**Six-axis industrial arm for heavy handling: product brief**

**Who needs it and why**
- Car-body, foundry and press shops lift castings, axles and large grippers with hoists.
- They want a floor-mounted robot arm that does this unattended from one spot.

**What it must do**
- Carry 500 kg, gripper included, at 2,525 mm reach from the turning axis to the wrist centre.
- Take a load whose centre of gravity lies up to 150 mm ahead of the tool flange and 150 mm off its axis.
- Bring the wrist from floor level to 2.6 m.
- Turn ±180° on its base, with no dead sector.
- Reach 75°/s at the base, 65°/s at shoulder and elbow, 100°/s at wrist bend and roll, and 160°/s at the flange.
- Repeat a position within ±0.15 mm.

**Limits**
- Mass: at most 2,750 kg.
- Base, with lifting gear and cable sockets: within 1.0 × 1.3 m.
- Moved by forklift: forks up to 160 × 60 mm, which can be set to any width up to 1.1 m across their outsides.
- Wrist sealed to IP67.
- ISO 10218-1. The base's mechanical stop must halt full load at full reach and speed.

**What it must fit**
- Customers' floor plates: M24 anchors at 530 × 450 and 430 × 540 mm; two 20 mm dowels, 450 mm apart, 233 mm to one side of the centre line.
- Customers' tools: ten M12 on a 210 mm circle, a 110 H7 recess 8 mm deep, two 12 H7 dowels.
- Our separate cabinet, with six drives for 400 V motors.
- At least 24 signal cores for the gripper, ending on the arm.

**Volume and making**
- 200 a year.
- We have machining, sheet metal, welding, painting and assembly. Regular suppliers cover castings, forgings, extrusions, mouldings, gears, heat treatment, plating, electronics and drive components.

**Design reasoning**

**1. What 500 kg asks of each joint**

The load's centre can lie √(470² + 150²) = 493 mm from the wrist centre. Own weights below are estimates.

| Joint | Worst static moment | Drive, rated |
|---|---|---|
| J2, shoulder | 4.9 kN × 2.61 m + 11.8 of own weight = 24.6 kN m | 10.0 |
| J3, elbow | 4.9 × 1.54 + 2.3 = 9.8 kN m | 10.0 |
| J4, J5 | 4.9 × 0.49 + about 0.2 = 2.6 kN m | 3.1 |
| J6 | 4.9 × 0.15 = 0.74 kN m | 1.47 |

J1's drive lifts nothing, but it swings everything above the base. Full load at full reach and speed holds about 7.7 kJ, which at 1.31 rad/s means 9,000 kg m². Its peak of 20.2 kN m brings that to speed in 0.6 s.

**2. A plain chain of links**

J2 stands 412 mm ahead of J1 and 834 mm up. The lower arm is 1,070 mm, and the wrist lies 195 up and 1,025 forward of J3. Reach is 412 + 1,070 + √(195² + 1,025²) = 2,525 mm.

A parallel bar would let the J3 drive sit at the shoulder. But a bar locks when it lines up with the arm, so J3 would sweep less than 180°; here it sweeps 235°. The price is a 140 kg reducer and a 48 kg motor at the elbow, which put 188 × 9.81 × 1.07 = 2.0 kN m on J2.

**3. Gas springs hold up the shoulder**

- *No balancing:* 24.6 kN m exceeds the 22.5 that this reducer class allows even when starting and stopping.
- *A counterweight:* 15.5 kN m on a 0.6 m lever needs 2,600 kg, almost the whole mass allowance.
- *Chosen:* two 30 kN nitrogen springs with 300 mm stroke, in a flat pack between the turret's cheeks. A pull rod takes a pin 190 mm from J2. With the arm level, the springs are pressed in by 215 mm and give about 84 kN on a 185 mm lever, or 15.5 kN m. J2 is left with 9.1 there. With the arm upright the springs have no lever, and when it leans back they add to a load held out in front, so J2 then needs 9.8 to 9.9.

The springs pull 135 mm to one side of the J2 reducer's output face, a tilting moment of 84 × 0.135 = 11 kN m. So a 50 mm pin in a spherical roller bearing supports the arm in the other cheek. Its outer ring floats, because the reducer already locates the arm sideways.

**4. Drives with an open centre**

Each main joint has a bought cycloidal reducer with preloaded main bearings, for repeatability. An in-line motor would block the middle and push the cables outside. At J1 to J3 the motor therefore stands aside and drives through spur gears.

- J1: 7.5 kW, 18:140 teeth, then 27, so 210 in all.
- J2 and J3: 9 kW, 18:46, then 101, so 258. They share one reducer size.
- Each of their carriers is held by 18 M16 screws. On J3's smaller circle they hold 0.15 × 18 × 107 kN × 0.128 m = 37 kN m by friction, against a peak of 25.

**5. Wrist motors behind the elbow**

Three motors (two of 4.5 kW, one of 3.4 kW) weigh 61 kg. At the wrist they would add 61 × 9.81 × 1.04 = 0.6 kN m to J3, which has 0.2 left. They sit on a plate behind the elbow instead. Three concentric shafts run through the forearm to the J4 reducer, to a mitre pair for J5, and to two mitre pairs with a spur pair between them for J6. J4 and J5 movements therefore turn the later axes, and the controller must compensate.

O-rings close the reducer faces. Lip seals separate the grease rooms and keep out the weather.

**6. A full turn that still ends at a stop**

A 40 mm dog against a fixed 50 mm stop would end J1 at ±172°. So the stop slides 50 mm each way on a 40 mm rod, and the buffers begin at 180.8°.

Behind each buffer stands an annealed tube, 48.3 × 4 × 90 mm. It must stand the drive's peak: 20.2 kN m / 0.342 m = 59 kN. In an overrun it should fold at about 105 kN over 62 mm, taking 6.5 kJ; slider friction brings that to between 8.1 and 9.3 kJ. The load brings 7.7. A crush test must prove this. A drive that still pushes at its peak would add 59 × 0.062 = 3.7 kJ, and the sum of 11.4 is more than the stop takes. So before release J1 needs a safety-rated limit that cuts its drive first, or a longer tube. A folded tube is replaced.

**7. Cables through the joints**

The harness is a 41 mm round bundle. It passes J1 in a 100 mm tube, beside the four cables of the J1 and J2 motors, and J2 and J3 in acetal liners of 55 mm bore. It only twists there: 180° over 1.4 m at J1, or 129° per metre. Guard tubes keep it off the J2 and J3 pinions. Thirty-two user cores end at three sockets on the elbow.

**8. Floor, forks and tool**

The feet and the tool flange take the given patterns. Four bolted brackets give fork openings of about 193 × 87 mm at 898 mm centres, and can come off afterwards.

**How the pieces are made**

- *Base, turret, J2 motor housing, lower arm, elbow, forearm, wrist body, tilting housing:* ductile iron, sand cast. Hollow links of this size with bearing seats suit cores and patterns at 200 a year. They need 1° draft, 3 mm of machining stock and openings for the cores.
- *Fork brackets:* ductile iron, cast without cores.
- *Gears and bevel shaft:* 16MnCr5, turned, toothed, case hardened and ground.
- *Other shafts, pins, rods, tool flange:* 42CrMo4, turned; seal tracks on the wrist shafts are hardened and ground.
- *Yoke, rod eye, stop dog:* 42CrMo4, milled.
- *Balancer blocks, sleeves, slider:* C45, milled or turned.
- *Motor plate, oval cover, clamps, caps:* aluminium.
- *Tie plates, sheet covers, panel:* S235, laser cut.

**Bought**

Servo motors with brakes and absolute encoders, reducers, gas springs with hoses and gauge panel, bearings, seals, polyurethane pads, connectors, grommets and fasteners.

**Assembly**

1. Fit the stop, cable tube and J1 reducer to the base. Its screws pass through holes in the centre gear.
2. Lower the turret, bolt it, and add the J1 motor.
3. Lower the arm between the cheeks with the rod eye pinned in. Add the J2 reducer, housing, motor and support pin.
4. Screw in the pull rod, slide the balancer over it with its springs empty, pin it and tighten the rod nut.
5. Add the elbow with its J3 reducer, the J3 motor, then the forearm.
6. Build the wrist on a bench and bolt it on. Push the three shafts in from behind, then fit plate and motors.
7. Pull the harness, close the covers, fill with grease, charge the springs and set the zeros.

*Service:* motors unbolt from outside. Their brakes come away with them, so the link must be held first. At J2 and J3 a lock pin does this. It is to come with the robot, but only its hole is in the model yet, not the pin. It goes through that plugged hole in the casting into a tooth gap of the wheel. Ahead of the 101:1 reducer, J2's 9.9 kN m is only 98 N m, or 1.7 kN on the teeth. The pin is 10 mm thick, of 42CrMo4, with a hardened nose shaped like a rack tooth. The load acts 10.5 mm out from the casting, which bends the pin to about 180 MPa. To fit it, jog the joint until a gap stands before the hole, switch off, push the pin in and screw the plug in behind it. If the motor is dead, hang the link from a hoist and ease it there with the brake released; one tooth is only 0.08° of the joint. J2's pin is 26 mm long, J3's 153. Each has an M5 thread in its outer end, to draw it out once the motor and its brake are back on. Both must be out before the drives are switched on again. The J1 to J5 reducers have a grease inlet and outlet on opposite sides. The springs must be bled before the balancer is opened.

**Check against the brief**

| Target | Verdict |
|---|---|
| 500 kg at 2,525 mm, offset load | To be tested: J2 and J3 need up to 9.9 and 9.8 of 10.0 kN m by calculation, a margin smaller than the doubt in the estimated own weights. With the arm leaning back, gas that is 10 K warmer adds up to 0.4 to J2, which makes 10.3, so the springs must be charged for their working temperature. The links must first be weighed and both sums redone; above 10.0, the joint needs the next reducer size |
| Floor to 2.6 m | Met: from below floor level to 2.95 m |
| ±180° | Met: the buffers begin at 180.8° |
| Speeds | To be tested. Geared for 75, 65, 65, 100, 100 and 160°/s, but all six motors then run above rated speed, J2's and J3's at 2,800 rpm, against about 1,500 rated. There 9.9 kN m takes 9.9 × 1.13 / 0.8 = 14 kW from a 9 kW motor, and at J4 and J5 2.6 kN m takes 2.6 × 1.75 / 0.8 = 5.7 kW from 4.5. Each motor's short-time torque at its top speed must be worked out; where it falls short, a larger motor is needed |
| ±0.15 mm | To be tested |
| 2,750 kg | Met: 2,450 kg |
| Base 1.0 × 1.3 m | Met: 0.90 × 1.15 m |
| Fork size, floor plate, tool pattern, six 400 V motors | Met: forks of 160 × 60 mm enter 193 × 87 and span 898 + 160 = 1,058 of 1,100 mm; all holes have the given sizes and places; one motor for each drive |
| IP67 wrist | To be tested |
| ISO 10218-1, with the J1 stop | Not yet met: braking tests must first set the speeds that the safety-rated limits of J2 and J3 permit. The J1 stop is to be tested, and can't yet hold a drive that still pushes |
| 24 signal cores | Met: 32 |

**Trade-offs and open points**

- The J2 and J3 pads stop an overrun only at set-up speed. So the cabinet's controller gets safety-rated limits for both joints, which act first, and cut the drives and drop the brakes even when the motion control fails. Full reach, with the lower arm level, lies only 2° short of a J2 pad, so they permit less speed the nearer a joint is to its pads. How much is still open: braking tests at full load must set it before release, and moves may have to slow down earlier.
- J2 and J3 moves must be planned within 22.5 kN m. The 25 kN m peak is for emergency stops.
- With J5 folded in, the hand can touch the lower arm near J3's −70° end. The controller must exclude that corner.
- The tilting housing and J2 motor housing have heavy places that may hold shrinkage voids. Their first castings get X-rayed.

design.py (build123d, millimetres) builds the pieces and their assembly, and ends with product, the parts list, where each made piece names the folder of its shop programs. Its other words: bodies: what moves as one, the first standing still; joins: how the copies of a body hold; joints: a tree, each at 0 in the pose drawn; loops: pins that close a linkage; couples: gears, screws, belts and cables; followers: pushed along until they touch; cables: drawn only; order: each copy with the way it comes from, and how far; show: about six seconds of the product at work; stands: false if it is held, hung or bolted down; mounted: what a wall, door or bench holds; pushed: stays until it is moved on; yearly: how many are made in a year; spec: the ratings, loads, sizes and flows of such a product; drives: what moves each axis; tools: tool points with their payload. Part 1 of 5:

FILE: design.py
"""Six-axis floor-mounted robot, 500 kg payload, 2525 mm reach."""

import math
from collections import defaultdict
from functools import cache
from typing import NamedTuple

from build123d import *


# ---- Axes
J2_X, J2_Z = 412, 834
ARM_LENGTH, ELBOW_OFFSET, FORE_LENGTH, HAND_LENGTH = 1070, 195, 1025, 320
J2_POSE = 21

# ---- Castings and fits
STOCK, DRAFT, LEAD = 3, 1, 1  # machining stock; draft in degrees; the lead-in chamfer of a seat
SNUG, TIGHT, SHRUNK = 0.012, 0.03, 0.0007  # interference: under a ball bearing, of a ground pin, and of a turned tube or cap as a share of its diameter
PLAY, RUNNING, SPIGOT_PLAY = 0.04, 0.06, 0.12  # on diameter: a located shaft, a sliding rod, a large spigot

# ---- Base
BASE_LENGTH, BASE_WIDTH, FOOT_HEIGHT, FOOT_GAP, RELIEF = 696, 610, 35, 320, 10
PLINTH_TOP, PLINTH_FRONT, PLINTH_SIDE = 190, 200, 165  # height; half widths of its front and side arms
NECK_D, NECK_TOP, RIM_D, RIM_TOP, WELL_D = 490, 262, 540, 328, 456
BOX_FRONT, BOX_BACK, BOX_HALF, BOX_TOP = -372, -512, 275, 300
DECK_UNDER, DECK_TOP, HATCH_D = 180, 215, 370
FLOOR_HOLES = ((265, 225), (215, 270))
DOWEL_X, DOWEL_Y = 225, 233
BRACKET_X, BRACKET_Y, BRACKET_WIDTH, BRACKET_PITCH, BRACKET_ROW = 295, 275, 76, 47, 43
BRACKET_FOOT, BRACKET_HEEL = 54, 60
SLIDER_X, SLIDER_Z, SLIDER_LENGTH, SLIDER_TRAVEL, LUG_Y = -335, 208, 50, 50, 205
LUG_T, LUG_R, LUG_TOE, STOP_ROD_D, STOP_TROUGH = 30, 30, 85, 40, 36
BUFFER_D, BUFFER_LENGTH, CRUSH_D, CRUSH_WALL = 55, 10, 48.3, 4  # the crush tubes are DN 40 pipe
BUFFER_Y = SLIDER_TRAVEL + SLIDER_LENGTH // 2
CRUSH_LENGTH = LUG_Y - LUG_T - BUFFER_Y - BUFFER_LENGTH
DRAIN_BLOCK, DRAIN_FACE, DRAIN_Z, DRAIN_R = (46, 30), 262, 200, 150  # the block's width and height; its face; the height of the passage, and where it rises
NECK_BOSS, NECK_BOSS_ANGLE, NECK_BOSS_Z = (50, 40), -8, 275
BOX_FLOOR_HOLES = tuple((x, y) for x in (-386, -458) for y in (-48, -98))
PANEL_WIDTH, PANEL_HEIGHT, PANEL_Z, PANEL_T = 524, 232, 136, 4
GASKET_T, GASKET_SET = 2, 1.6  # as cut and as squeezed
SOCKET_SPOTS = ((-190, 0), (-115, 0), (-40, 0))
BOX_COVER_SIZE, BOX_COVER_X, BOX_COVER_Z = (40, 96), -474, (76, 203)
BOARD_SIZE, BOARD_PITCH, BOARD_SPOT, BOARD_LIFT, BOARD_T = (100, 60), (90, 50), (120, 40), 6, 1.6
CELL_SPOT, CELL_PEGS, PLUG_SPOT = (-25, 20), ((2.75, 6), (49.23, -6)), (1.25, -19)  # on the board

# ---- Turret
COLLAR_D, COLLAR_UNDER, COLLAR_TOP, FLUTES = 640, 340, 420, 20
CHEEK_OUT, CHEEK_IN, FAR_IN, FAR_OUT, PEDESTAL_OUT, TURRET_PARTING = -505, -455, -45, 5, 140, -180
CRADLE_FLOOR, TROUGH_FLOOR, PLATFORM_TOP, RING_D, RING_FACE = 505, 452, 470, 440, 10
TRUNNION_X, TRUNNION_Z, BALANCER_Y = -377, 695, -235
CHEEK = ((-176, 422, 120), (540, 422, 125), (500, 990, 88), (190, 800, 520), (-480, 778, 88), (-452, 600, 80), (-286, 614, 140))
SCOOP = ((-230, 712, 20), (110, 692, 600), (392, 815, 72), (385, 615, 110), (130, 497, 480), (-140, 484, 20))
HORN_ANGLES, STOP_RADII, SHOULDER_PAD = (-33.5, 166), (225, 285), (70, 50, 24)
J2_CAP_D, TRUNNION_CAP_D, CAP_SUNK, CAP_T = 120, 98, 2, 6
MOTOR_BOSS_D, HOUSING_D = 236, 282  # under the J1 motor, and the barrel under the J2 motor

# ---- Lower arm: its outline as x, z and the width of the bevel along the near edge
ARM_OUTLINE = ((222, 0, 16), (232, 120, 18), (248, 260, 20), (264, 500, 22), (250, 770, 22), (226, 980, 22), (213, 1090, 22), (186, 1177, 22), (107, 1255, 22), (0, 1284, 22),
               (-107, 1255, 22), (-186, 1177, 24), (-214, 1070, 28), (-203, 975, 32), (-174, 885, 36), (-133, 745, 40), (-105, 540, 44), (-114, 330, 42), (-160, 135, 32), (-208, 35, 16),
               (-246, -20, 10), (-236, -72, 10), (-180, -96, 10), (-80, -92, 10), (20, -88, 10), (110, -70, 10), (190, -48, 12))
ARM_NEAR = ((-445, 1400), (-445, 490, 600), (-365, 130, 300), (-365, -300))  # y, z
ARM_FAR = ((-52, -300), (-52, 90, 250), (-220, 470, 700), (-220, 1400))
ARM_PARTING, ARM_WALL = -280, 19
ARM_ROOM = ((18, -70, 202, 30), (80, -112, 208, 30), (140, -134, 214, 30), (260, -104, 228, 34), (370, -89, 237, 38), (480, -84, 243, 38), (620, -92, 241, 38), (750, -113, 231, 36), (880, -130, 218, 30), (975, -130, 206, 30))  # z, x from and to, bevel
SLOT_NEAR, SLOT_FAR, DISC_D, DISC_FACE, HUB_FACE = -275, -160, 460, -50, -450
RECESS_D, RECESS_FLOOR, HEAD_HATCH_D, HEAD_WALL, HEAD_T = 344, -384, 296, -312, 6
MARK_T = 8
J3_LUG_RADII, J3_LUG_ANGLES = (226, 276), (258, 278, 298, 318)  # the elbow's pads meet this lug just past J3's range, before the wrist can reach the arm
PAD_SPOTS = ((98, 776), (112, 560), (110, 341))
CRANK_R, CRANK_ANGLE = 190, 190  # the balancer's pin

# ---- Balancer, from its trunnions
BALANCER_WIDTH, BALANCER_HEIGHT, TAIL_WIDTH, TAIL_END, TAIL_T, TAIL_PLAY, TIE_T = 370, 130, 344, -346, 2, 0.4, 15
BLOCK_BACK, BLOCK_FRONT, SPIGOT_BACK, HEAD_BACK, HEAD_FRONT = -45, 55, -62, 422, 482
SPRING_D, SPRING_ROD_D, SPRING_BODY, SPRING_STROKE = 95, 50, 420, 300  # ISO 11901, 30 kN
SPRING_SET, SPRING_PITCH = 3, 170  # how far the springs are pressed in with the lower arm upright
SPRING_FITTED = SPRING_BODY + SPRING_STROKE - SPRING_SET
ROD_D, ROD_THREAD, EYE_REACH, YOKE_T, YOKE_WEB, YOKE_SIZE = 40, 30, 110, 35, 14, (250, 120)
ROD_NUT, NUT_RECESS = (46, 30), 70  # across its flats and high; room for its socket
EYE_R, EYE_T, EYE_SHOULDER = 76, 50, 100
BOSS_D, BOSS_REACH = 86, 216  # the trunnion block's bosses carry the pins up to the bearings
GAS_PANEL, GAS_PANEL_SPOT, FITTING_LENGTH = (50, 70, 44), (-148, -10), 72

# ---- Elbow and forearm, from J3
TUNNEL, TUNNEL_BACK, TUNNEL_FRONT, ELBOW_FRONT, MOTOR_PLATE_T = 280, -185, 235, 212, 20
DRUM_D, DRUM_SEAT, RIB_FACE, HOOD_OUT = 448, -150, -212, 190
BEARING_FACE, RETAINER_D, RETAINER_T = -50, 136, 3
BULKHEAD = (BEARING_FACE - STOCK, -26)
USER_PAD, USER_SPOT, USER_SIZE, USER_T, USER_SOCKETS = 216, (10, -23), (240, 90), 5, (-35, 30, 95)
J3_STOP_R, J3_STOP_ANGLES, ELBOW_BUFFER = 248, (36, 84), (40, 30)
FORE_FLANGE_D, FORE_FLANGE_T, FORE_TUBE_D, FORE_BELL_D, FORE_END, FORE_SPIGOT_D = 300, 27, 200, 292, 612, 200
GUIDE_X, GUIDE_Y, GUIDE_Z, RING_LENGTH = 268, -186, 378, 80
CONDUIT_D, CONDUIT_WALL, CONDUIT_LENGTH, HEAD_PLUG = 50, 4, 190, (36, 22)

# ---- Wrist, from its centre
WRIST_BACK, WRIST_FLANGE_D, HEAD_D, HEAD_NEAR, J5_FACE, J4_BAND = -310, 238, 136, -66, 70, 50
WRIST_NECK = ((-252, 94, 94), (-225, 87, 86), (-190, 79, 79), (-150, 68, 70), (-110, 65, 61), (-70, 63, 55), (-20, 61, 54))  # x, half width, half height
J5_RING_D, J5_RING, J6_BARREL_D, J6_SEAT, J6_FACE = 284, (75, 180), 238, 242, 288
CASE_FACE, CASE_FLOOR, CASE_IN, OVAL_T, LAY_X = -154, -108, -69, 10, 120
OVAL, OVAL_WAIST = ((0, 0, 86), (LAY_X + 2, 2, 92)), 400
SLEEVE_FLANGE, SLEEVE_SPIGOT, SLEEVE_SUNK, SHIM_T = (118, 10), (92, 4), 19, 1  # the bevel sleeve's flange, what of it centres the J4 reducer, and the depth of its recess
SLEEVE_FRONT, SLEEVE_REAR = (84, 56, 92), (90, 234)  # its two seats
OVAL_DISH, J6_PAD = (88, 6, 64, 0.6), (30, 36, 8)  # x, z, diameter, depth; length, width, height
FLANGE_D, FLANGE_PCD, FLANGE_RECESS, FLANGE_SKIRT = 238, 210, (110, 8), (224, 22)

# ---- Gearing
MODULE, BACKLASH = 2.5, 0.15
PINION_TEETH, CENTRE_TEETH, WHEEL_TEETH, J1_MOTOR_ANGLE, MOTOR_ANGLE = 18, 140, 46, 110, 225
WRIST_PINION_TEETH, SHAFT_GEAR_TEETH, J6_GEAR_TEETH, TRANSFER_TEETH, WRIST_MOTOR_ANGLE = 28, 52, 32, 48, 47
LONG_REACH, SHORT_REACH, PINION_FACE = 327, 215, 32  # from the motor's flange to the pinion's end
PINION_ROOM = 5  # between the J1 pinion's end and the raw floor of its pocket
GEAR_WALL, NEEDLE_FLOOR, SEAL_FLOOR, BOSS_TOP = 57, 62, 87, 106  # from the pinion's end: the gear room's wall, then bearing and seal, and the face of their boss
PINION_NEEDLES, PINION_SEAL, NEEDLES = (55, 68, 25), (55, 70, 8), (20, 26, 16)
TUBE_SEAL, J4_SEAL, J5_SEAL, J4_NOSE = (65, 80, 8), (70, 110, 12), (65, 100, 8), (-168, -150)
MIDDLE_SEAL, INNER_SEAL, BEVEL_SEAL, STUB_SEAL = (50, 58, 4), (30, 37, 4), (45, 68, 8), (20, 26, 4)  # one on each of the concentric shafts
WRIST_REACH = {"J4": 129, "J5": 79, "J6": 48}
BIG_MITRE, SMALL_MITRE = (3.5, 22, 14, 52), (3, 16, 10, 48)  # module, teeth, face width, mounting distance
RATIO = {"J1": 27, "J2": 101, "J3": 101, "J4": 101, "J5": 101, "J6": 101}
BEARINGS = {"6009": (45, 75, 16), "6013": (65, 100, 18), "6204": (20, 47, 14), "6205": (25, 52, 15), "6904": (20, 37, 9), "6909": (45, 68, 12), "16013": (65, 100, 11), "BS2-2210": (50, 90, 28), "BS2-2212": (60, 110, 34)}
CIRCLIPS = {75: (78, 2.5, 6.5), 52: (55, 2, 4.5)}  # DIN 472, by the bore: groove, thickness, width
SHAFT_CIRCLIPS = {40: (37.5, 2.5, 4.4), 80: (76.5, 2.5, 7.4)}  # DIN 471, by the shaft: groove, thickness, width; the 40 is of the heavy series
CIRCLIP_GROOVE, CIRCLIP_LAND, CIRCLIP_LEAD = 2.65, 8, 0.5  # the width of their grooves, from a groove's inner flank to the shaft's end, and that flank's lead-in
KEYS = {"wide": (8, 5, 25, 3), "narrow": (5, 5, 25, 3)}  # width, height, length, depth in the shaft

# ---- Harness: each cable's diameter, and its radius and angle in the bundle
LEADS = {"J1": ((16, 32, 250), (7, 32, 200)), "J2": ((16, 32, 70), (7, 32, 20)), "J3": ((16, 0, 0), (7, 17, 36)),
         "J4": ((12, 14.5, 0), (7, 17, 72)), "J5": ((12, 14.5, 108), (7, 17, 144)), "J6": ((12, 14.5, 216), (7, 17, 180))}  # power, signal
USER_LEADS = ((7, 17, 252), (7, 17, 288), (7, 17, 324))
BUNDLE_D, GRIP_LENGTH, GROMMET_HOLE, GROMMET_LENGTH, TURRET_OUTLET = 41, 30, 100, 50, 150
BASE_INLET, TURRET_GRIP_Z, LOOP_SPOT, ARM_INLET, ELBOW_OUTLET = (-330, -100, 92), 485, (125, 725), (0, -212, 95), (-190, 7, -22)
HOUSING_HOLE, HOUSING_WAY = 64, (195, 145, 330)  # where it enters the J2 motor housing: angle, radius and height on the reducer
TUBE_BORE, TUBE_FOOT_D, TUBE_COLLAR, TUBE_CORE = 60, 68, (74, 3), 72  # the cable tubes of J2 and J3, and the cored hole behind their seals
LINER_BORE, LINER_LENGTH, LINER_FLANGE, LINER_SEAT, LINER_MOUTH = 55, 128, (64, 5), (61, 32), 4  # an acetal liner in each end of them, with a rounded mouth

# ---- Screws: pitch, clearance hole, counterbore
THREADS = {3: (0.5, 3.4, 6.5), 4: (0.7, 4.5, 8), 5: (0.8, 5.5, 10), 6: (1, 6.6, 11), 8: (1.25, 9, 15), 10: (1.5, 11, 18), 12: (1.75, 13.5, 20), 16: (2, 17.5, 26), 20: (2.5, 22, 33)}
HEAD_SIZES, BUTTON_SIZES = {3: 5.5, 4: 7, 5: 8.5, 6: 10, 8: 13, 10: 16, 12: 18, 16: 24, 20: 30}, {3: 5.7, 5: 9.5, 6: 10.5, 8: 14}
HEX_KEYS = {3: 2.5, 4: 3, 5: 4, 6: 5, 8: 6, 10: 8, 12: 10, 16: 14, 20: 17}
CLAMP_HOLE = 6.6


# ======================================================================== Frames and features


def frame(origin, z, x):
    return Location(Plane(origin, x_dir=x, z_dir=z))


def ahead(x, y=0, z=0):
    return frame((x, y, z), (1, 0, 0), (0, 1, 0))


def behind(x, y=0, z=0):
    return frame((x, y, z), (-1, 0, 0), (0, 1, 0))


def far(x, y, z):
    return frame((x, y, z), (0, 1, 0), (1, 0, 0))


def near(x, y, z):
    return frame((x, y, z), (0, -1, 0), (1, 0, 0))


def down(x, y, z):
    return frame((x, y, z), (0, 0, -1), (1, 0, 0))


def lift(z):
    return Pos(0, 0, z)


def polar(r, angle, x=0, y=0):
    return x + r * math.cos(math.radians(angle)), y + r * math.sin(math.radians(angle))


def circle_of(r, count, start=0):
    return tuple(polar(r, start + 360 * k / count) for k in range(count))


def corners_of(x, y):
    return (x, y), (-x, y), (-x, -y), (x, -y)


def rectangle(x0, x1, y0, y1, r=0):
    return (x0, y0, r), (x1, y0, r), (x1, y1, r), (x0, y1, r)


def about(spot, length, width, r=0):
    return rectangle(spot[0] - length / 2, spot[0] + length / 2, spot[1] - width / 2, spot[1] + width / 2, r)


def closed(runs):
    """The face inside arcs (three points) and corners (one point), joined by straight lines."""
    edges = []
    for run, after in zip(runs, [*runs[1:], runs[0]]):
        if len(run) == 3:
            edges.append(Edge.make_three_point_arc(*run))
        if (after[0] - run[-1]).length > 1e-6:
            edges.append(Edge.make_line(run[-1], after[0]))
    face = Face(Wire(edges))
    return face if face.normal_at().Z > 0 else closed([run[::-1] for run in runs[::-1]])


def outline(corners):
    """A polygon; a corner's third number is its radius."""
    points, runs = [Vector(*c[:2]) for c in corners], []
    for k, corner in enumerate(corners):
        here, r = points[k], corner[2] if len(corner) > 2 else 0
        a, b = (points[k - 1] - here).normalized(), (points[(k + 1) % len(points)] - here).normalized()
        half = math.radians(a.get_angle(b)) / 2
        runs.append([here + a * (r / math.tan(half)), here + (a + b).normalized() * (r / math.sin(half) - r), here + b * (r / math.tan(half))] if r else [here])
    return closed(runs)


def belt(*circles, grow=0):
    """The outline that a belt takes round two circles (x, y, radius)."""
    (x0, y0, r0), (x1, y1, r1) = circles
    way, lean = math.degrees(math.atan2(y1 - y0, x1 - x0)), math.degrees(math.acos((r0 - r1) / math.hypot(x1 - x0, y1 - y0)))
    return closed([[Vector(*polar(r0 + grow, way + a, x0, y0)) for a in (lean, 180, -lean)], [Vector(*polar(r1 + grow, way + a, x1, y1)) for a in (-lean, 0, lean)]])


def sector(r0, r1, a0, a1):
    return closed([[Vector(*polar(r, a)) for a in angles] for r, angles in ((r1, (a0, (a0 + a1) / 2, a1)), (r0, (a1, (a0 + a1) / 2, a0)))])


def barrel(at, d, z0, z1, d1=None, mode=Mode.ADD):
    """A cylinder along the z of a frame, or a cone that ends at d1."""
    with Locations(at * lift(z0)):
        if d1 is None:
            Cylinder(d / 2, z1 - z0, align=(Align.CENTER, Align.CENTER, Align.MIN), mode=mode)
        else:
            Cone(d / 2, d1 / 2, z1 - z0, align=(Align.CENTER, Align.CENTER, Align.MIN), mode=mode)


def pressed(d):
    return round(d * (1 + SHRUNK), 2)


def drafted(d, height):
    return d - 2 * height * math.tan(math.radians(DRAFT + 0.2))


def prism(at, shape, z0, z1, draft=0, mode=Mode.ADD):
    """An outline extruded along the z of a frame; with draft it narrows from z0 to z1."""
    solid = extrude(shape if isinstance(shape, Face) else outline(shape), abs(z1 - z0), taper=draft, mode=Mode.PRIVATE)
    add((solid if z1 > z0 else solid.mirror(Plane.XY)).moved(at * lift(z0)), mode=mode)


def profile(outside, inside=(), edge=0.5):
    """Half the section of a turned piece, from lengths (diameter, from, to) outside and inside, its edges chamfered."""
    start, end = outside[0][1], outside[-1][2]
    bore = [(d / 2, z) for d, z0, z1 in inside for z in (z0, z1)]
    bore = [*([(0, start), (0, bore[0][1])] if bore[0][1] > start else []), *bore, *([(0, bore[-1][1]), (0, end)] if bore[-1][1] < end else [])] if bore else [(0, start), (0, end)]
    sharp, points = [Vector(*p) for p in [(d / 2, z) for d, z0, z1 in outside for z in (z0, z1)] + bore[::-1]], []
    for k, here in enumerate(sharp):
        a, b = sharp[k - 1] - here, sharp[(k + 1) % len(sharp)] - here
        size = min(edge, a.length / 2.5, b.length / 2.5)
        points += [here + a.normalized() * size, here + b.normalized() * size] if here.X and a.cross(b).Z < 0 and size >= 0.3 else [here]
    return [(round(p.X, 3), round(p.Y, 3)) for p in points]


def turn(points, at=Location(), mode=Mode.ADD):
    revolve(outline(points).moved(at * near(0, 0, 0)), Axis(at), mode=mode)


class Seat(NamedTuple):
    """A round machined seat or face: all inside d goes, from the height top down to the frame. Inside cored it is open as cast.
    A fit has a lead-in chamfer at its mouth, which lies spare under top."""

    at: Location
    d: float
    top: float
    cored: float = 0
    fit: bool = False
    spare: float = 0


def machine(seats):
    tools = []
    for at, d, top, _, fit, spare in seats:
        mouth = [(d / 2, top - spare - LEAD), (d / 2 + LEAD + spare, top)] if fit else [(d / 2, top)]
        tools.append(Solid.revolve(outline([(0, 0), (d / 2, 0), *mouth, (0, top)]).moved(near(0, 0, 0)), 360, Axis.Z).moved(at))
    add(tools, mode=Mode.SUBTRACT)


class Drilled(NamedTuple):
    """A hole that goes down from a frame: plain, tapped, countersunk, flat-bottomed or reamed."""

    at: Location
    d: float
    depth: float
    tap: int = 0
    thread: float = 0
    sink: float = 0
    kind: str = "drill"


def tapped(at, m, thread, depth=None):
    pitch = THREADS[m][0]
    return Drilled(at, round(m - pitch + 0.001, 1), depth or thread + 3 * pitch, m, thread)


def drill(holes):
    tools = []
    for hole in holes:
        wall = [(hole.tap / 2, 0), (hole.tap / 2, -hole.thread)] if hole.tap else [(hole.sink / 2, 0), (hole.d / 2, (hole.d - hole.sink) / 2)] if hole.sink else [(hole.d / 2, 0)]
        if hole.thread < hole.depth:
            wall += [*([(hole.d / 2, -hole.thread)] if hole.tap else []), (hole.d / 2, -hole.depth)]
        tools.append(Solid.revolve(outline([(0, 0.5), (wall[0][0], 0.5), *wall, (0, -hole.depth)]).moved(near(0, 0, 0)), 360, Axis.Z).moved(hole.at))
    add(tools, mode=Mode.SUBTRACT)


class Screws(NamedTuple):
    """A set of screws. The frame lies in the joint and looks toward the heads; grip is what they clamp, sunk the depth of their counterbores."""

    m: int
    length: int
    grip: float
    at: Location
    spots: tuple
    sunk: float = 0
    head: str = "ISO4762"

    def moved(self, place):
        return self._replace(at=place * self.at)

    def within(self, place):
        return self.moved(place.inverse())

    def frames(self, z=0):
        return [self.at * Pos(x, y, z) for x, y in self.spots]

    def clear(self, past=0):
        _, hole, bore = THREADS[self.m]
        through = [Drilled(at, hole, self.grip + self.sunk + past, sink=2.24 * self.m * (self.head == "ISO10642")) for at in self.frames(self.grip + self.sunk)]
        return through + [Drilled(at, bore, self.sunk, kind="flat") for at in self.frames(self.grip + self.sunk) if self.sunk]

    def tapped(self, through=None):
        return [tapped(at, self.m, through or math.ceil(self.length - self.grip + 2 * THREADS[self.m][0]), through) for at in self.frames()]


class Dowel(NamedTuple):
    """A hardened pin, twice its diameter long. The frame lies in the joint and looks away from the piece that it is pressed into.
    A diamond pin bears on two lands across the frame's x, so it clocks the joint and leaves its distance from the pilot or round pin free."""

    d: int
    at: Location
    diamond: bool = False

    def moved(self, place):
        return self._replace(at=place * self.at)

    def seat(self):
        return Drilled(self.at, self.d, self.d, kind="ream")

    def socket(self):
        """Blind and only just deeper than the pin, which is so shut in at both ends."""
        return Drilled(self.at * down(0, 0, 0), self.d, self.d + 0.5, kind="ream")


def diamond(d, r, angle=0, face=Location()):
    """A diamond pin beside a pilot, in a face round that pilot's axis."""
    return Dowel(d, Rot(0, 0, angle) * Pos(r, 0) * face, True)


def zero_hole(axis, angle, r):
    """A mastering hole, 8 H7, square to a joint's axis. Each link has one; at the joint's zero a gauge's two pins enter both."""
    return Drilled(axis * Rot(0, 0, angle) * ahead(r), 8, 12, kind="ream")


def keyway(width, reach, z0, z1, at=Location()):
    """A broached keyway toward +x, JS9: its flanks seat on the key."""
    prism(at, rectangle(0, reach, -width / 2, width / 2), z0, z1, mode=Mode.SUBTRACT)


def circlip_groove(d, at):
    """The groove for a shaft's circlip, from a frame along its z. The outer flank bears the ring and stays sharp."""
    floor, top = SHAFT_CIRCLIPS[d][0] / 2, d / 2 + CIRCLIP_LEAD
    turn([(floor, 0), (d / 2 - CIRCLIP_LEAD, 0), (top, -2 * CIRCLIP_LEAD), (top, CIRCLIP_GROOVE), (floor, CIRCLIP_GROOVE)], at, Mode.SUBTRACT)


def flank(module, teeth, r):
    """Half the angle that an involute tooth takes at radius r."""
    pitch = module * teeth / 2
    base = pitch * math.cos(math.radians(20))
    involute = lambda radius: math.tan(angle := math.acos(min(1, base / radius))) - angle
    return math.degrees(math.pi / 2 / teeth - BACKLASH / 2 / pitch + involute(pitch) - involute(r))


def tip_d(teeth):
    return MODULE * (teeth + 2)


def cut_teeth(teeth, z0, z1):
    """Involute spur teeth, one of them on +x."""
    root, tip, base = MODULE * (teeth / 2 - 1.25), tip_d(teeth) / 2 + 0.3, MODULE * teeth / 2 * math.cos(math.radians(20))
    start = max(root, base)
    side = [(r, flank(MODULE, teeth, r)) for r in (start, start + 0.42 * (tip - start), tip)]
    foot, runs = [(root, side[0][1])] * (start > root), []
    for middle in (360 * k / teeth for k in range(teeth)):
        rising, falling = ([Vector(*polar(r, middle + way * a)) for r, a in foot + side] for way in (-1, 1))
        runs += [*([p] for p in rising[:-3]), rising[-3:], falling[:-4:-1], *([p] for p in falling[:-3])]
    prism(HERE, Face(Wire.make_circle(tip + 2), [closed(runs).outer_wire()]), z0, z1, mode=Mode.SUBTRACT)


def mitre_point(along, height):
    """Radius and z of a point on a mitre gear whose apex is the origin."""
    return round((along + height) / math.sqrt(2), 3), round((along - height) / math.sqrt(2), 3)


def mitre_rim(mitre):
    """The blank's toothed rim: front face, toe, heel and back cone."""
    module, teeth, face, _ = mitre
    cone = module * teeth / math.sqrt(2)
    toe = 1 - face / cone
    return [mitre_point(cone * toe, -1.6 * module * toe), mitre_point(cone * toe, module * toe), mitre_point(cone, module), mitre_point(cone, -2.2 * module)]


def mitre_gap(mitre):
    """One tooth gap at the heel, as points from tip to tip; all its lines run to the apex."""
    module, teeth, _, _ = mitre
    cone = module * teeth / math.sqrt(2)
    virtual = 2 * cone / module
    side = [polar(r, 180 / virtual - flank(module, virtual, r)) for r in (cone + module * h for h in (1.3, 0.9, 0.45, 0, -0.45, -0.9))]
    side = [(x - cone, y + 0.04) for x, y in side]
    side += [(-1.2 * module, side[-1][1] * 0.72)]
    points = [*side, (-1.35 * module, 0), *((h, -t) for h, t in side[::-1])]
    return [Vector(mitre_point(cone, h)[0], t, mitre_point(cone, h)[1]) for h, t in points]


def cut_mitre_teeth(mitre):
    teeth, points = mitre[1], mitre_gap(mitre)
    sections = [Wire([Edge.make_spline([p * f for p in points], parameters=list(range(len(points)))), Edge.make_line(points[-1] * f, points[0] * f)]) for f in (0.66, 1.04)]
    gap = Solid.make_loft(sections, ruled=True)
    add([gap.moved(Rot(0, 0, (k + 0.5) * 360 / teeth)) for k in range(teeth)], mode=Mode.SUBTRACT)


def meshed(driver, teeth, driven, its_teeth, contact=None):
    """The frame driven, turned about its z until its teeth lie in the gaps of the gear at driver."""
    contact = contact or driver.position + (driven.position - driver.position) * (teeth / (teeth + its_teeth))
    seen = [(place.inverse() * Pos(contact)).position for place in (driver, driven)]
    angles = [math.degrees(math.atan2(p.Y, p.X)) for p in seen]
    runs = [(place * Rot(0, 0, a)).y_axis.direction for place, a in zip((driver, driven), angles)]
    phase = math.copysign(1, runs[0].dot(runs[1])) * angles[0] * teeth / 360 + 0.5
    return driven * Rot(0, 0, (angles[1] - 360 * phase / its_teeth) % (360 / its_teeth))


def rim(points, steps):
    return Wire([Edge.make_spline(points, periodic=True, parameters=steps)])


def cushion(shape, y0, y1, parting, edge):
    """A slab from y0 to y1 with an outline in x and z, drafted from its parting; its edges are rounded to the radius edge(x, z)."""
    slope, step = math.tan(math.radians(DRAFT + 0.1)), 1e-4

    def across(line, t):
        p, inward = line.position_at(t), Vector(0, 0, 1).cross(line.tangent_at(t))
        r = edge(p.X, p.Y)
        stations = ((y0, r), (y0, 0), (y0 + r, 0), (parting, 0), (y1 - r, 0), (y1, 0), (y1, r))
        spots = [(p + inward * (inset - (parting - y0 - abs(y - parting)) * slope), y) for y, inset in stations]
        return [Vector(q.X, y, q.Y) for q, y in spots]

    def handles(line, t, span):
        return [p + (q - p) * (abs(span) / 3 / step) for p, q in zip(across(line, t), across(line, t + math.copysign(step, span)))]

    faces, ends = [], ([], [])
    for line in shape.outer_wire().order_edges():
        count = math.ceil(line.length / (90 if line.geom_type == GeomType.CIRCLE else 180))
        for t0, t1 in ((k / count, (k + 1) / count) for k in range(count)):
            net = [across(line, t0), handles(line, t0, t1 - t0), handles(line, t1, t0 - t1), across(line, t1)]
            faces += [Face.make_bezier_surface([row[k:k + 2] for row in net]) for k in (2, 3)]
            faces += [Face.make_bezier_surface([row[k:k + 3] for row in net], [[1, math.sqrt(0.5), 1]] * 4) for k in (0, 4)]
            for end, k in zip(ends, (0, 6)):
                end.append(Edge.make_bezier(*(row[k] for row in net)))
    return Solid(Shell([*faces, *(Face(Wire(end)) for end in ends)])).fix()


def between(rows, z):
    """The y of a side view's corners (y, z) at the height z."""
    rows = sorted(rows, key=lambda row: row[1])
    return next(a[0] + (b[0] - a[0]) * (z - a[1]) / (b[1] - a[1]) for a, b in zip(rows, rows[1:]) if z <= b[1])


# ======================================================================== Where the links and drives stand

ARM = Pos(J2_X, 0, J2_Z) * Rot(0, -J2_POSE, 0)
ELBOW = ARM * lift(ARM_LENGTH)
FORE = ELBOW * lift(ELBOW_OFFSET)
WRIST = FORE * Pos(FORE_LENGTH, 0, 0)

CRANK = polar(CRANK_R, CRANK_ANGLE)
EYE = (ARM * Pos(CRANK[0], BALANCER_Y, CRANK[1])).position
TRUNNION = Vector(TRUNNION_X, BALANCER_Y, TRUNNION_Z)
BALANCER_TILT = math.degrees(math.atan2(EYE.Z - TRUNNION_Z, EYE.X - TRUNNION_X))
BALANCER = Pos(TRUNNION) * Rot(0, -BALANCER_TILT, 0)
EYE_UPRIGHT = round(math.hypot(J2_X - TRUNNION_X, J2_Z - TRUNNION_Z) - CRANK_R)
PULLED = (EYE - TRUNNION).length - EYE_UPRIGHT
YOKE_FACE = HEAD_BACK - SPRING_FITTED


class Reducer(NamedTuple):
    """A cycloidal unit, from its output face toward its motor."""

    output_d: float
    pilot_d: float
    flange_d: float
    flange: tuple
    length: float
    bore_d: float
    ring_d: float  # bore of the O-ring in the output face
    start: float = 12  # of the case
    rear_d: float = 0  # of the pilot behind the flange, where that is smaller


J1_UNIT = Reducer(380, 440, 540, (120, 153), 170, 160, 340)
ARM_UNIT = Reducer(340, 380, 440, (110, 138), 155, 90, 322, rear_d=364)
J4_UNIT = Reducer(214, 228, 296, (5, 103), 125, 85, 195)
J5_UNIT = Reducer(200, 232, 284, (110, 128), 125, 40, 182, 6)
J6_UNIT = Reducer(176, 186, 238, (24, 46), 103, 26, 120, 2)

J1_AT = lift(DECK_TOP)
J2_FACE, J3_FACE = RING_FACE - ARM_UNIT.flange[0], DRUM_SEAT - ARM_UNIT.flange[1]
J2_AT = far(J2_X, J2_FACE, J2_Z)
J3_AT = far(0, J3_FACE, 0)  # on the elbow
J4_AT, J5_AT, J6_AT = behind(WRIST_BACK), far(0, J5_FACE, 0), behind(J6_FACE)  # on the wrist
CENTRE_GEAR, WHEEL, WHEEL_BORE = (177, 205), (160, 188), 80  # along their reducers
WHEEL_GROOVE, ARM_INPUT_END = lift(WHEEL[1]), WHEEL[1] + CIRCLIP_LAND  # a circlip keeps the J2 and J3 wheels in mesh

J1_SEAT = DECK_TOP + J1_UNIT.flange[1]
J1_MOTOR_SPOT = polar(MODULE * (PINION_TEETH + CENTRE_TEETH) / 2, J1_MOTOR_ANGLE)
J1_MOTOR_FACE = DECK_TOP + CENTRE_GEAR[0] - 2 + LONG_REACH
J1_MOTOR_AT = Pos(*J1_MOTOR_SPOT, J1_MOTOR_FACE)  # motor seats look toward the motor
MOTOR_SPOT = polar(MODULE * (PINION_TEETH + WHEEL_TEETH) / 2, MOTOR_ANGLE)  # x, z from J2 and J3
J2_MOTOR_AT = Pos(MOTOR_SPOT[0], -MOTOR_SPOT[1], WHEEL[0] - 2 + LONG_REACH)  # on the J2 reducer
J3_MOTOR_FACE = J3_FACE + WHEEL[0] - 2 + SHORT_REACH
J3_MOTOR_AT = far(MOTOR_SPOT[0], J3_MOTOR_FACE, MOTOR_SPOT[1])
LOWER_MOTORS = MODULE * (WRIST_PINION_TEETH + SHAFT_GEAR_TEETH) / 2
WRIST_MOTOR_SPOTS = {"J4": polar(LOWER_MOTORS, 180 + WRIST_MOTOR_ANGLE), "J5": polar(LOWER_MOTORS, -WRIST_MOTOR_ANGLE), "J6": (0, MODULE * (WRIST_PINION_TEETH + J6_GEAR_TEETH) / 2)}


class Motor(NamedTuple):
    """An AC servo motor: its square, pilot, bolt circle, flange thickness, shaft, key width, body length, and the shoulder on its shaft (diameter, how far it stands out)."""

    side: float
    pilot_d: float
    pcd: float
    flange_t: float
    shaft: tuple
    key: float
    length: float
    shoulder: tuple


ARM_MOTOR = Motor(180, 114.3, 200, 20, (35, 50), 10, 340, (42, 6))
J1_MOTOR = ARM_MOTOR._replace(length=280)
WRIST_MOTOR = Motor(130, 110, 145, 12, (28, 45), 8, 375, (35, 5))
J6_MOTOR = WRIST_MOTOR._replace(length=310)
TERMINAL_BOX, PLUG_REACH, PLUGS = 66, 44, {"power": (-15, 26), "signal": (20, 16)}


def pinion_seats(at, reach):
    """The motor's face and pilot, the face of the pinion's boss, and the bores for its seal and, on the grease side of that, its needle bearing."""
    end, cored = at * lift(-reach), PINION_NEEDLES[1] - 2 * STOCK
    return [Seat(at, 250, STOCK + 1, 100), Seat(at * lift(-25), ARM_MOTOR.pilot_d, 25, 108, True), Seat(end * lift(BOSS_TOP), 80, STOCK + 1, cored),
            Seat(end * lift(SEAL_FLOOR), PINION_SEAL[1], BOSS_TOP - SEAL_FLOOR, cored, True), Seat(end * lift(NEEDLE_FLOOR), PINION_NEEDLES[1], SEAL_FLOOR - NEEDLE_FLOOR, cored, True)]


def pinion_way(at, reach):
    """In a casting's rooms: the boss stands in the room, and the core goes through it."""
    barrel(at * lift(-reach), 96, GEAR_WALL + 20, BOSS_TOP + STOCK, mode=Mode.SUBTRACT)
    barrel(at * lift(-reach), PINION_NEEDLES[1] - 2 * STOCK, PINION_FACE, BOSS_TOP + STOCK + 2)


# ---- Screw sets
# Socket screws are class 12.9. All go in with thread locker, which also seals those that lead into a gear room.
# By friction alone (0.15) the reducers' joints hold 37 to 43 kN m at J2 and J3, and 10.8 to 11.5 at J4 and J5: 1.4 times the drives' peak or more. A pin only clocks each of them.
HERE, HALF_TURN = Location(), Rot(0, 0, 180)
ARM_MOTOR_SCREWS = Screws(12, 40, ARM_MOTOR.flange_t, HERE, circle_of(ARM_MOTOR.pcd / 2, 4, 45))
WRIST_MOTOR_SCREWS = Screws(8, 25, WRIST_MOTOR.flange_t, HERE, circle_of(WRIST_MOTOR.pcd / 2, 4, 45))
END_GAP = 1  # the J5 pinion's bore runs past the shaft's end, so that the end screw clamps it on the shaft's shoulder
END_SCREW = Screws(10, 25, 6 + END_GAP, down(0, 0, -WRIST_MOTOR.shaft[1]), ((0, 0),))
MOTOR_SCREWS = {ARM_MOTOR.side: ARM_MOTOR_SCREWS, WRIST_MOTOR.side: WRIST_MOTOR_SCREWS}
J1_CARRIER = Screws(20, 180, 150, HERE, circle_of(145, 12, 15), 20)
J1_CASE = Screws(16, 100, 72, lift(J1_UNIT.flange[1]), tuple(polar(248, a) for a in range(9, 360, 18) if a not in (9, 81, 99, 117, 135, 171, 189, 351)), CRADLE_FLOOR + 3 - J1_SEAT - 72)
J2_CARRIER = Screws(16, 160, 135, HERE, circle_of(148, 18), 20)
J3_CARRIER = Screws(16, 50, J3_FACE - HEAD_WALL, down(0, 0, 0), tuple(polar(128, group + 14 * (k - 2.5)) for group in (90, 210, 330) for k in range(6)))  # the harness rises between two groups
CASE_R = 205
J2_CASE = Screws(12, 35, 15, lift(ARM_UNIT.flange[0]), circle_of(CASE_R, 24, 7.5), 13)
J3_CASE = Screws(12, 45, 28, down(0, 0, ARM_UNIT.flange[1]), J2_CASE.spots[:10] + J2_CASE.spots[11:])  # one would lie behind the motor plate's face
J2_HOUSING = Screws(10, 45, 28, lift(ARM_UNIT.flange[1]), circle_of(CASE_R, 12, 180)[:10], 2)  # two would lie under the motor's barrel
J4_CARRIER = Screws(12, 130, 112, HERE, circle_of(88, 16), 13)  # inside the O-ring, as at J1, J2 and J5
J4_CASE = Screws(10, 100, 82, down(0, 0, J4_UNIT.flange[1]), circle_of(131, 16), 16)
J5_CARRIER = Screws(12, 130, 112, HERE, circle_of(82, 16), 13)
J5_CASE = Screws(10, 45, 28, lift(J5_UNIT.flange[0]), circle_of(129, 16))
J6_CASE = Screws(8, 30, 16, down(0, 0, J6_UNIT.flange[1]), circle_of(104, 12), 6)
POCKET_ANGLES, POCKET_R, POCKET_PITCH = (60, 180, 300), 78.5, 14
FLANGE_SCREWS = Screws(8, 30, 18, HERE, tuple(polar(POCKET_R, a + POCKET_PITCH * k) for a in POCKET_ANGLES for k in range(-3, 4)))
BRACKET_SCREWS = {hand: Screws(16, 80, BRACKET_FOOT - 3, HERE, tuple((hand * x, y) for x, y in ((BRACKET_PITCH / 2, 0), (-BRACKET_PITCH / 2, 0), (BRACKET_PITCH / 2, -BRACKET_ROW))), 3) for hand in (1, -1)}
BRACKETS = [(Pos(x, y, FOOT_HEIGHT) * Rot(0, 0, 180 * (y < 0)), 1 if x * y > 0 else -1) for x, y in corners_of(BRACKET_X, BRACKET_Y)]
BOX_SCREWS = Screws(6, 12, 2, HERE, ((0, -32), (0, 32)), head="ISO7380")
BOX_COVERS = [side(BOX_COVER_X, way * BOX_HALF, RELIEF) * Rot(way * DRAFT, 0, 0) * Pos(0, way * (RELIEF - z)) for side, way in ((near, -1), (far, 1)) for z in BOX_COVER_Z]
BOTTOM_SCREWS = Screws(6, 12, 2, HERE, circle_of(197, 6, 30), head="ISO7380")
BOTTOM_AT = down(0, 0, RELIEF)
SIDE_SCREWS = Screws(6, 12, 2, HERE, corners_of(90, 48), head="ISO7380")
SIDE_AT = far(0, BASE_WIDTH / 2 - 4, 88)
PANEL_SCREWS = Screws(6, 16, PANEL_T + GASKET_SET, HERE, (*corners_of(252, 106), *corners_of(84, 106), (252, 0), (-252, 0)), head="ISO7380")
PANEL_AT = behind(BOX_BACK, 0, PANEL_Z)
SOCKET_SCREWS = Screws(4, 10, 6, lift(PANEL_T + GASKET_SET), corners_of(16, 65))
DOG_SCREWS = Screws(12, 50, 32, down(0, 0, COLLAR_UNDER), tuple(polar(288, a) for a in (-11.5, -4, 4, 11.5)))
POINTER_SCREWS = Screws(6, 12, 3, down(0, 0, COLLAR_UNDER) * Rot(0, 0, 97), ((305, -8), (305, 8)), head="ISO7380")
PAD_SCREWS = Screws(8, 16, 4, HERE, ((-18, 0), (18, 0)), SHOULDER_PAD[2] - 4, "ISO7380")  # they hold the steel back, and leave 15 of the pad above their heads
HORNS = [near(J2_X, FAR_IN + 27, J2_Z) * Rot(0, 0, a) * Pos(268, 0, 0) * Rot(-90 * way, 0, 0) * lift(-SHOULDER_PAD[2]) for a, way in zip(HORN_ANGLES, (1, -1))]
STOP_ANGLE, STOP_PITCH = 87, 11
STOP_SCREWS = Screws(16, 50, 24, far(0, DISC_FACE, 0), tuple(polar(254, -STOP_ANGLE - k * STOP_PITCH) for k in (-1, 0, 1)), 18)
PIN_FLOOR = -122
PIN_SCREW = Screws(12, 35, 12, far(CRANK[0], PIN_FLOOR, CRANK[1]), ((0, 0),), DISC_FACE - PIN_FLOOR - 12)
HEAD_SCREWS = Screws(5, 12, HEAD_T, HERE, circle_of(156, 6), head="ISO10642")
HEAD_AT = near(0, RECESS_FLOOR + HEAD_T, ARM_LENGTH)
CLAMP_SCREWS = Screws(6, 80, 74, HERE, ((-34, 0), (34, 0)), 6)
LOOP_CLAMP_AT = far(LOOP_SPOT[0], FAR_OUT, LOOP_SPOT[1])
WASHER_SCREW = Screws(6, 12, 1.6, HERE, ((0, 0),), head="ISO7380")
LOCK_WASHER_T, TERMINAL_T = 0.7, 1.1
EARTH_SCREW = WASHER_SCREW._replace(grip=LOCK_WASHER_T + TERMINAL_T)
EARTH_AT = behind(BOX_FRONT - 20, -188, 100) * Rot(0, 0, -90)  # kept free of paint
RETAINER_SCREWS = Screws(6, 12, RETAINER_T, HERE, circle_of(59, 4))
RETAINER_AT = behind(BEARING_FACE, 0, ELBOW_OFFSET)
BOARD_SCREWS = Screws(3, 6, BOARD_T, HERE, corners_of(BOARD_PITCH[0] / 2, BOARD_PITCH[1] / 2), head="ISO7380")
CONDUIT_AT = HEAD_AT * Pos(4, -54, HEAD_T) * Rot(0, 0, 39)
TIE_SCREWS = Screws(12, 35, TIE_T, HERE, (*((x, y) for x in (-25, 35) for y in (-160, 160)), *((x, 0) for x in (-20, 30)), *(((HEAD_BACK + HEAD_FRONT) / 2, y) for y in (-160, -108, -62, 62, 108, 160))), head="ISO10642")
TIES = [lift(BALANCER_HEIGHT / 2), down(0, 0, -BALANCER_HEIGHT / 2)]
SPRING_SCREWS = Screws(8, 60, 50, HERE, ((-30, 0), (30, 0)), 10)
SPRINGS = [ahead(HEAD_BACK, y) * Rot(0, 0, 90) for y in (-SPRING_PITCH / 2, SPRING_PITCH / 2)]
GAS_PANEL_SCREWS = Screws(6, 55, GAS_PANEL[2], HERE, ((-14, -22), (14, 22)))
GAS_PANEL_AT = ahead(HEAD_FRONT, *GAS_PANEL_SPOT)
YOKE_SCREWS = Screws(8, 35, YOKE_T - 10, behind(YOKE_FACE), ((-SPRING_PITCH / 2, 0), (SPRING_PITCH / 2, 0)), 10)
TAIL_SCREWS = [Screws(5, 10, TAIL_T, tie * lift(-TAIL_T), tuple((SPIGOT_BACK + 8, y) for y in (-30, 30)), head="ISO7380") for tie in TIES]
FOREARM_SCREWS = Screws(16, 40, 14, HERE, circle_of(131, 12, 15), FORE_FLANGE_T - 14)
FOREARM_AT = ahead(TUNNEL_FRONT, 0, ELBOW_OFFSET)
PLATE_AT = behind(TUNNEL_BACK, 0, ELBOW_OFFSET)
PLATE_SCREWS = Screws(8, 25, 10, HERE, (*corners_of(129, 44), *corners_of(35, 129)), 10)
PLATE_MOTORS = {axis: Pos(y, -z, MOTOR_PLATE_T) for axis, (y, z) in WRIST_MOTOR_SPOTS.items()}
USER_AT = ahead(USER_PAD, *USER_SPOT)
USER_SCREWS = Screws(5, 12, USER_T, HERE, corners_of(110, 36), head="ISO7380")
GUIDE_SCREWS = Screws(8, 20, 6, near(0, -TUNNEL / 2, 0), ((204, 298), (222, 308)))
GUIDE_AT = Pos(GUIDE_X, GUIDE_Y, GUIDE_Z - 40)
OVAL_AT = near(0, CASE_FACE, 0)
OVAL_SCREWS = Screws(5, 20, OVAL_T, HERE, (*(polar(77, a) for a in (90, 150, 210, 270)), *(polar(80, a, LAY_X) for a in (-90, -30, 30, 90))), head="ISO10642")
SLEEVE_SCREWS = Screws(6, 20, 10, lift(-CASE_FLOOR), circle_of(40, 4, 45))
BEVEL_SCREWS = Screws(6, 25, SHIM_T + SLEEVE_FLANGE[1], behind(WRIST_BACK + SLEEVE_SUNK), circle_of(53, 6))
TRANSFERS = [near(x, 0, 0) for x in (0, LAY_X)]

# ---- Dowels. Each reducer is centred by its pilots, and clocked by a diamond pin in its output face and one in the flange of its case
DOWELS = {
    "J1": (diamond(16, 145), diamond(16, 248, 189, down(0, 0, J1_UNIT.flange[1]))),
    "J2": (diamond(16, 95), diamond(12, CASE_R, 15, lift(ARM_UNIT.flange[0]))),
    "J3": (diamond(16, 95), diamond(12, CASE_R, 15, down(0, 0, ARM_UNIT.flange[1]))),
    "J4": (diamond(12, 88, 11.25), diamond(12, 131, 11.25, down(0, 0, J4_UNIT.flange[1]))),
    "J5": (diamond(12, 82, 11.25), diamond(12, 129, 11.25, lift(J5_UNIT.flange[0]))),
    "J6": (diamond(8, POCKET_R), diamond(8, 104, 15, down(0, 0, J6_UNIT.flange[1]))),
}
DIAMOND_LAND, DIAMOND_PLAY = {8: 1.6, 12: 2.5, 16: 3.5}, 0.012  # lands as in DIN 6321 C; the head is g6 in its H7 hole

FOREARM_DOWEL = diamond(12, 131)
# At the two stops a round pin takes the blow, with the friction under the screws, and a diamond pin keeps the piece from turning.
DOG_DOWELS = [Dowel(16, Pos(*polar(294, way * 360 / FLUTES)) * Rot(0, 0, 90), way > 0) for way in (-1, 1)]  # under two ribs of the collar
STOP_DOWELS = [Dowel(16, Rot(0, 0, -STOP_ANGLE) * Pos(*polar(240, way * STOP_PITCH / 2)) * Rot(0, 0, 90), way > 0) for way in (-1, 1)]
PLATE_DOWELS = [Dowel(8, Pos(x, 0), x > 0) for x in (-129, 129)]  # a round and a diamond pin set the centre distances of the three wrist pinions
ZERO_ANGLES = {"J2": -15, "J3": 195, "J4": 101.25, "J5": 101.25, "J6": 105}  # of the mastering holes

PORT_D, J2_PORT, J3_PORT, J4_PORT, J5_PORT = 10, (0, 125), (-80, 0), (70, 56.25), 34  # the hole; its place at J2 and J3 (x, y), at J4 (radius, angle) and at J5


# ======================================================================== Castings
# Each has a skin with machining stock, the rooms that its cores leave, its machined seats and its holes.


def mirrored(half):
    return [*half, *((c[0], -c[1], *c[2:]) for c in half[::-1])]


NECK_BOSS_AT = Rot(0, 0, NECK_BOSS_ANGLE) * ahead(RIM_D / 2 + 5, 0, NECK_BOSS_Z)
DRAIN_AT = far(0, DRAIN_FACE, DRAIN_Z)  # J1's grease leaves here, under the reducer


@cache
def base_skin():
    x, y, gap = BASE_LENGTH / 2, BASE_WIDTH / 2, FOOT_GAP / 2
    plinth = mirrored([(x, PLINTH_FRONT, 8), (205, PLINTH_FRONT, 20), (PLINTH_SIDE, 240, 20), (PLINTH_SIDE, y, 8), (-PLINTH_SIDE, y, 8), (-PLINTH_SIDE, 240, 20), (-205, PLINTH_FRONT, 20), (-400, PLINTH_FRONT)])
    box = mirrored([(BOX_FRONT, 232, 8), (-430, BOX_HALF, 20), (BOX_BACK - 8, BOX_HALF)])
    root = BOX_FRONT - SLIDER_X - 15  # each lug of the J1 stop grows out of the box's wall, and runs down to the plinth in a buttress
    lug = [(root, -45), (LUG_TOE, -45), (LUG_TOE, PLINTH_TOP - SLIDER_Z + 3), (LUG_R - 2, LUG_R, 24), (root, LUG_R)]
    with BuildPart() as skin:
        prism(HERE, mirrored([(x, y - 20), (x - 20, y), (20 - x, y), (-x, y - 20)]), RELIEF, FOOT_HEIGHT, DRAFT)
        for sx, sy in corners_of(1, 1):
            prism(HERE, [(sx * a, sy * b) for a, b in ((x, gap), (x, y - 20), (x - 20, y), (gap, y), (gap, 255), (255, gap))], RELIEF, -STOCK, DRAFT)
        prism(HERE, plinth, RELIEF, PLINTH_TOP, DRAFT)
        prism(near(0, 0, 0), [(x + 5, 125), (x + 5, 200), (x - 70, 200)], -y, y, mode=Mode.SUBTRACT)
        for side in (-1, 1):
            prism(ahead(0), [(side * (y + 5), 150), (side * (y + 5), 200), (side * (y - 45), 200)], -200, 200, mode=Mode.SUBTRACT)
        prism(HERE, box, RELIEF, BOX_TOP, DRAFT)
        prism(HERE, rectangle(-600, BOX_BACK, -300, 300), 0, 400, mode=Mode.SUBTRACT)
        for side in (-1, 1):
            prism(ahead(0), [(side * 212, BOX_TOP + 1), (side * 216, 262, 6), (side * 300, 262), (side * 300, BOX_TOP + 1)], -600, BOX_FRONT + 5, mode=Mode.SUBTRACT)
            prism(near(SLIDER_X, 0, SLIDER_Z), lug, side * LUG_Y, side * (LUG_Y - LUG_T))
        prism(near(SLIDER_X, 0, SLIDER_Z), rectangle(-STOP_TROUGH, STOP_TROUGH, -STOP_TROUGH, 0), LUG_T - LUG_Y, LUG_Y - LUG_T, mode=Mode.SUBTRACT)
        barrel(Pos(-475, 30, BOX_TOP), 76, -1, 8, 72)
        barrel(Pos(-475, 30, BOX_TOP), 34, 7, 32, 30)
        turn([(0, PLINTH_TOP - 1), (NECK_D / 2 + 14, PLINTH_TOP - 1), (NECK_D / 2, PLINTH_TOP + 13, 10), (NECK_D / 2, NECK_TOP, 6), (RIM_D / 2, NECK_TOP, 4), (RIM_D / 2, RIM_TOP + STOCK), (0, RIM_TOP + STOCK)])
        prism(HERE, rectangle(-38, 8, -268, -230, 5), PLINTH_TOP - 1, 238)  # J1 zero mark
        prism(far(0, 0, PLINTH_TOP), rectangle(-DRAIN_BLOCK[0] / 2, DRAIN_BLOCK[0] / 2, -DRAIN_BLOCK[1], 8, 5), NECK_D / 2 - 10, DRAIN_FACE)
        prism(NECK_BOSS_AT, about((0, 0), *NECK_BOSS, 5), -35, 0)
        prism(SIDE_AT, rectangle(-102, 102, -60, 60, 6), 0, 10, mode=Mode.SUBTRACT)
    return skin.part


@cache
def base_rooms():
    room = mirrored([(290, 178, 20), (195, 178, 30), (143, 230, 30), (143, 272, 20), (-143, 272, 20), (-143, 230, 30), (-195, 178, 30), (-420, 178)])
    with BuildPart() as rooms:
        prism(HERE, room, 32, 165)
        prism(HERE, rectangle(SLIDER_X - 50, SLIDER_X + 50, -200, 200), 152, 170, mode=Mode.SUBTRACT)
        prism(ahead(BASE_INLET[0]), rectangle(-200, 200, 20, 170), -GRIP_LENGTH / 2, GRIP_LENGTH / 2, mode=Mode.SUBTRACT)  # the wall that grips the harness
        barrel(ahead(*BASE_INLET), GROMMET_HOLE, -GRIP_LENGTH, GRIP_LENGTH)
        prism(HERE, rectangle(250, 322, -176, 176, 20), 32, 118)
        turn([(0, -20), (HATCH_D / 2, -20), (HATCH_D / 2, DECK_UNDER, 12), (0, DECK_UNDER)])  # the deck keeps its full thickness out to the neck
        barrel(HERE, 104, DECK_UNDER - 1, DECK_TOP + 20)
        turn([(0, DECK_TOP + 9), (WELL_D / 2, DECK_TOP + 9, 5), (WELL_D / 2, RIM_TOP + 20), (0, RIM_TOP + 20)])
        prism(HERE, mirrored([(BOX_FRONT - 20, 215, 10), (-440, 242, 20), (BOX_BACK - 20, 242)]), PANEL_Z - 96, PANEL_Z + 96)
        prism(HERE, rectangle(BOX_BACK + 16, BOX_FRONT - 20, -195, 195, 10), PANEL_Z, BOX_TOP - 16)
        prism(SIDE_AT, rectangle(-76, 76, -36, 36, 15), -50, 20)
    return rooms.part


BASE_TOP = [Seat(lift(RIM_TOP), RIM_D + 4, STOCK + 1, WELL_D), Seat(lift(DECK_TOP), J1_UNIT.output_d, 10, 104, True, 1), Seat(lift(DECK_UNDER - 1), 110, 36, 104, True)]
BASE_BOLTS = [Drilled(Pos(*spot, FOOT_HEIGHT), 26, FOOT_HEIGHT) for hole in FLOOR_HOLES for spot in corners_of(*hole)]  # for M24 anchors
BASE_SPOT_FACES = [hole._replace(d=40, depth=5, kind="flat") for hole in BASE_BOLTS]
BASE_CLAMPS = [Drilled(Pos(*spot, FOOT_HEIGHT), CLAMP_HOLE, FOOT_HEIGHT + STOCK) for spot in corners_of(BRACKET_X + BRACKET_PITCH / 2, BRACKET_Y - BRACKET_ROW)]
ROD_SCREWS = [Pos(SLIDER_X, way * (LUG_Y - LUG_T / 2), SLIDER_Z) for way in (-1, 1)]
BASE_HOLES = [
    *(hole for x in (-DOWEL_X, DOWEL_X) for hole in (Drilled(Pos(x, DOWEL_Y, FOOT_HEIGHT), 20, FOOT_HEIGHT, kind="ream"), Drilled(Pos(x, DOWEL_Y, FOOT_HEIGHT), 25, 20, kind="flat"))),
    *J1_CARRIER.moved(J1_AT).tapped(DECK_TOP - DECK_UNDER), DOWELS["J1"][0].moved(J1_AT).seat(),
    *(hole for place, hand in BRACKETS for hole in BRACKET_SCREWS[hand].moved(place).tapped(FOOT_HEIGHT)),
    *(hole for at in BOX_COVERS for hole in (*BOX_SCREWS.moved(at).tapped(), Drilled(at, 20, 36))),  # spare cable entries
    *BOTTOM_SCREWS.moved(BOTTOM_AT).tapped(), *SIDE_SCREWS.moved(SIDE_AT).tapped(), *PANEL_SCREWS.moved(PANEL_AT).tapped(), *EARTH_SCREW.moved(EARTH_AT).tapped(),
    *(tapped(at * lift(LUG_R), 6, 12, 12) for at in ROD_SCREWS),
    *(Drilled(side(SLIDER_X, way * LUG_Y, SLIDER_Z), STOP_ROD_D, LUG_T) for side, way in ((near, -1), (far, 1))),
    *(tapped(far(x, BOX_HALF, 22), 6, 12) for x in (-484, -464)),  # earth points
    tapped(DRAIN_AT, 16, 20, DRAIN_FACE - DRAIN_R + 7), Drilled(Pos(0, DRAIN_R, DECK_TOP), PORT_D, DECK_TOP - DRAIN_Z),
    *(tapped(down(x, y, RELIEF), 6, 12) for x, y in BOX_FLOOR_HOLES), *(tapped(NECK_BOSS_AT * Pos(x, 0), 6, 12) for x in (-14, 14)),
]


def make_base():
    skin, rooms = base_skin(), base_rooms()
    with BuildPart() as base:
        add(skin)
        add(rooms, mode=Mode.SUBTRACT)
        prism(HERE, rectangle(-400, 400, -400, 400), -10, 0, mode=Mode.SUBTRACT)
        machine(BASE_TOP)
        drill(BASE_HOLES + BASE_BOLTS + BASE_SPOT_FACES)
    return base.part


@cache
def bracket_skin(hand):
    """The heel runs on inward on one side only, past the base's anchor bolt."""
    body = lambda heel: [(-heel, -STOCK), (70, -STOCK), (70, 10, 6), (130, 30, 30), (300, 30, 16), (300, 165, 16), (12, 165, 12), (34, BRACKET_FOOT, 8), (-heel, BRACKET_FOOT, 5)]
    window = [(76, 56, 10), (272, 56, 10), (272, 146, 10), (52, 146, 10)]
    eye = [(150, 160), (274, 160), (256, 262, 40), (168, 262, 40)]
    with BuildPart() as skin:
        for side in (-1, 1):
            prism(ahead(0), body(BRACKET_HEEL if side == hand else 25), 0, side * BRACKET_WIDTH / 2, 1.5)
            prism(ahead(0), eye, 0, side * 18, 1.5)
        for side in (-1, 1):
            prism(ahead(0), window, side * (BRACKET_WIDTH / 2 + 1), 0, 2, mode=Mode.SUBTRACT)
            barrel(ahead(0, 212, 214) if side > 0 else behind(0, 212, 214), 48, 0, 19, 51, mode=Mode.SUBTRACT)
    return skin.part


def make_fork_bracket():
    skin = bracket_skin(1)
    with BuildPart() as bracket:
        add(skin)
        prism(HERE, rectangle(-50, 50, -BRACKET_HEEL - 10, 90), -10, 0, mode=Mode.SUBTRACT)
        drill(BRACKET_SCREWS[1].clear())
    return bracket.part


def make_left_fork_bracket():
    right = make_fork_bracket()
    with BuildPart() as bracket:
        mirror(right, Plane.YZ)
    return bracket.part


def cheek_edge(x, z):
    """The cradle's edges: well rounded along its belly, tight along its top."""
    low = min(max((640 - z) / 190, 0), 1)
    return 16 + 70 * low * low * (3 - 2 * low) * min(max((x + 330) / 200, 0), 1)
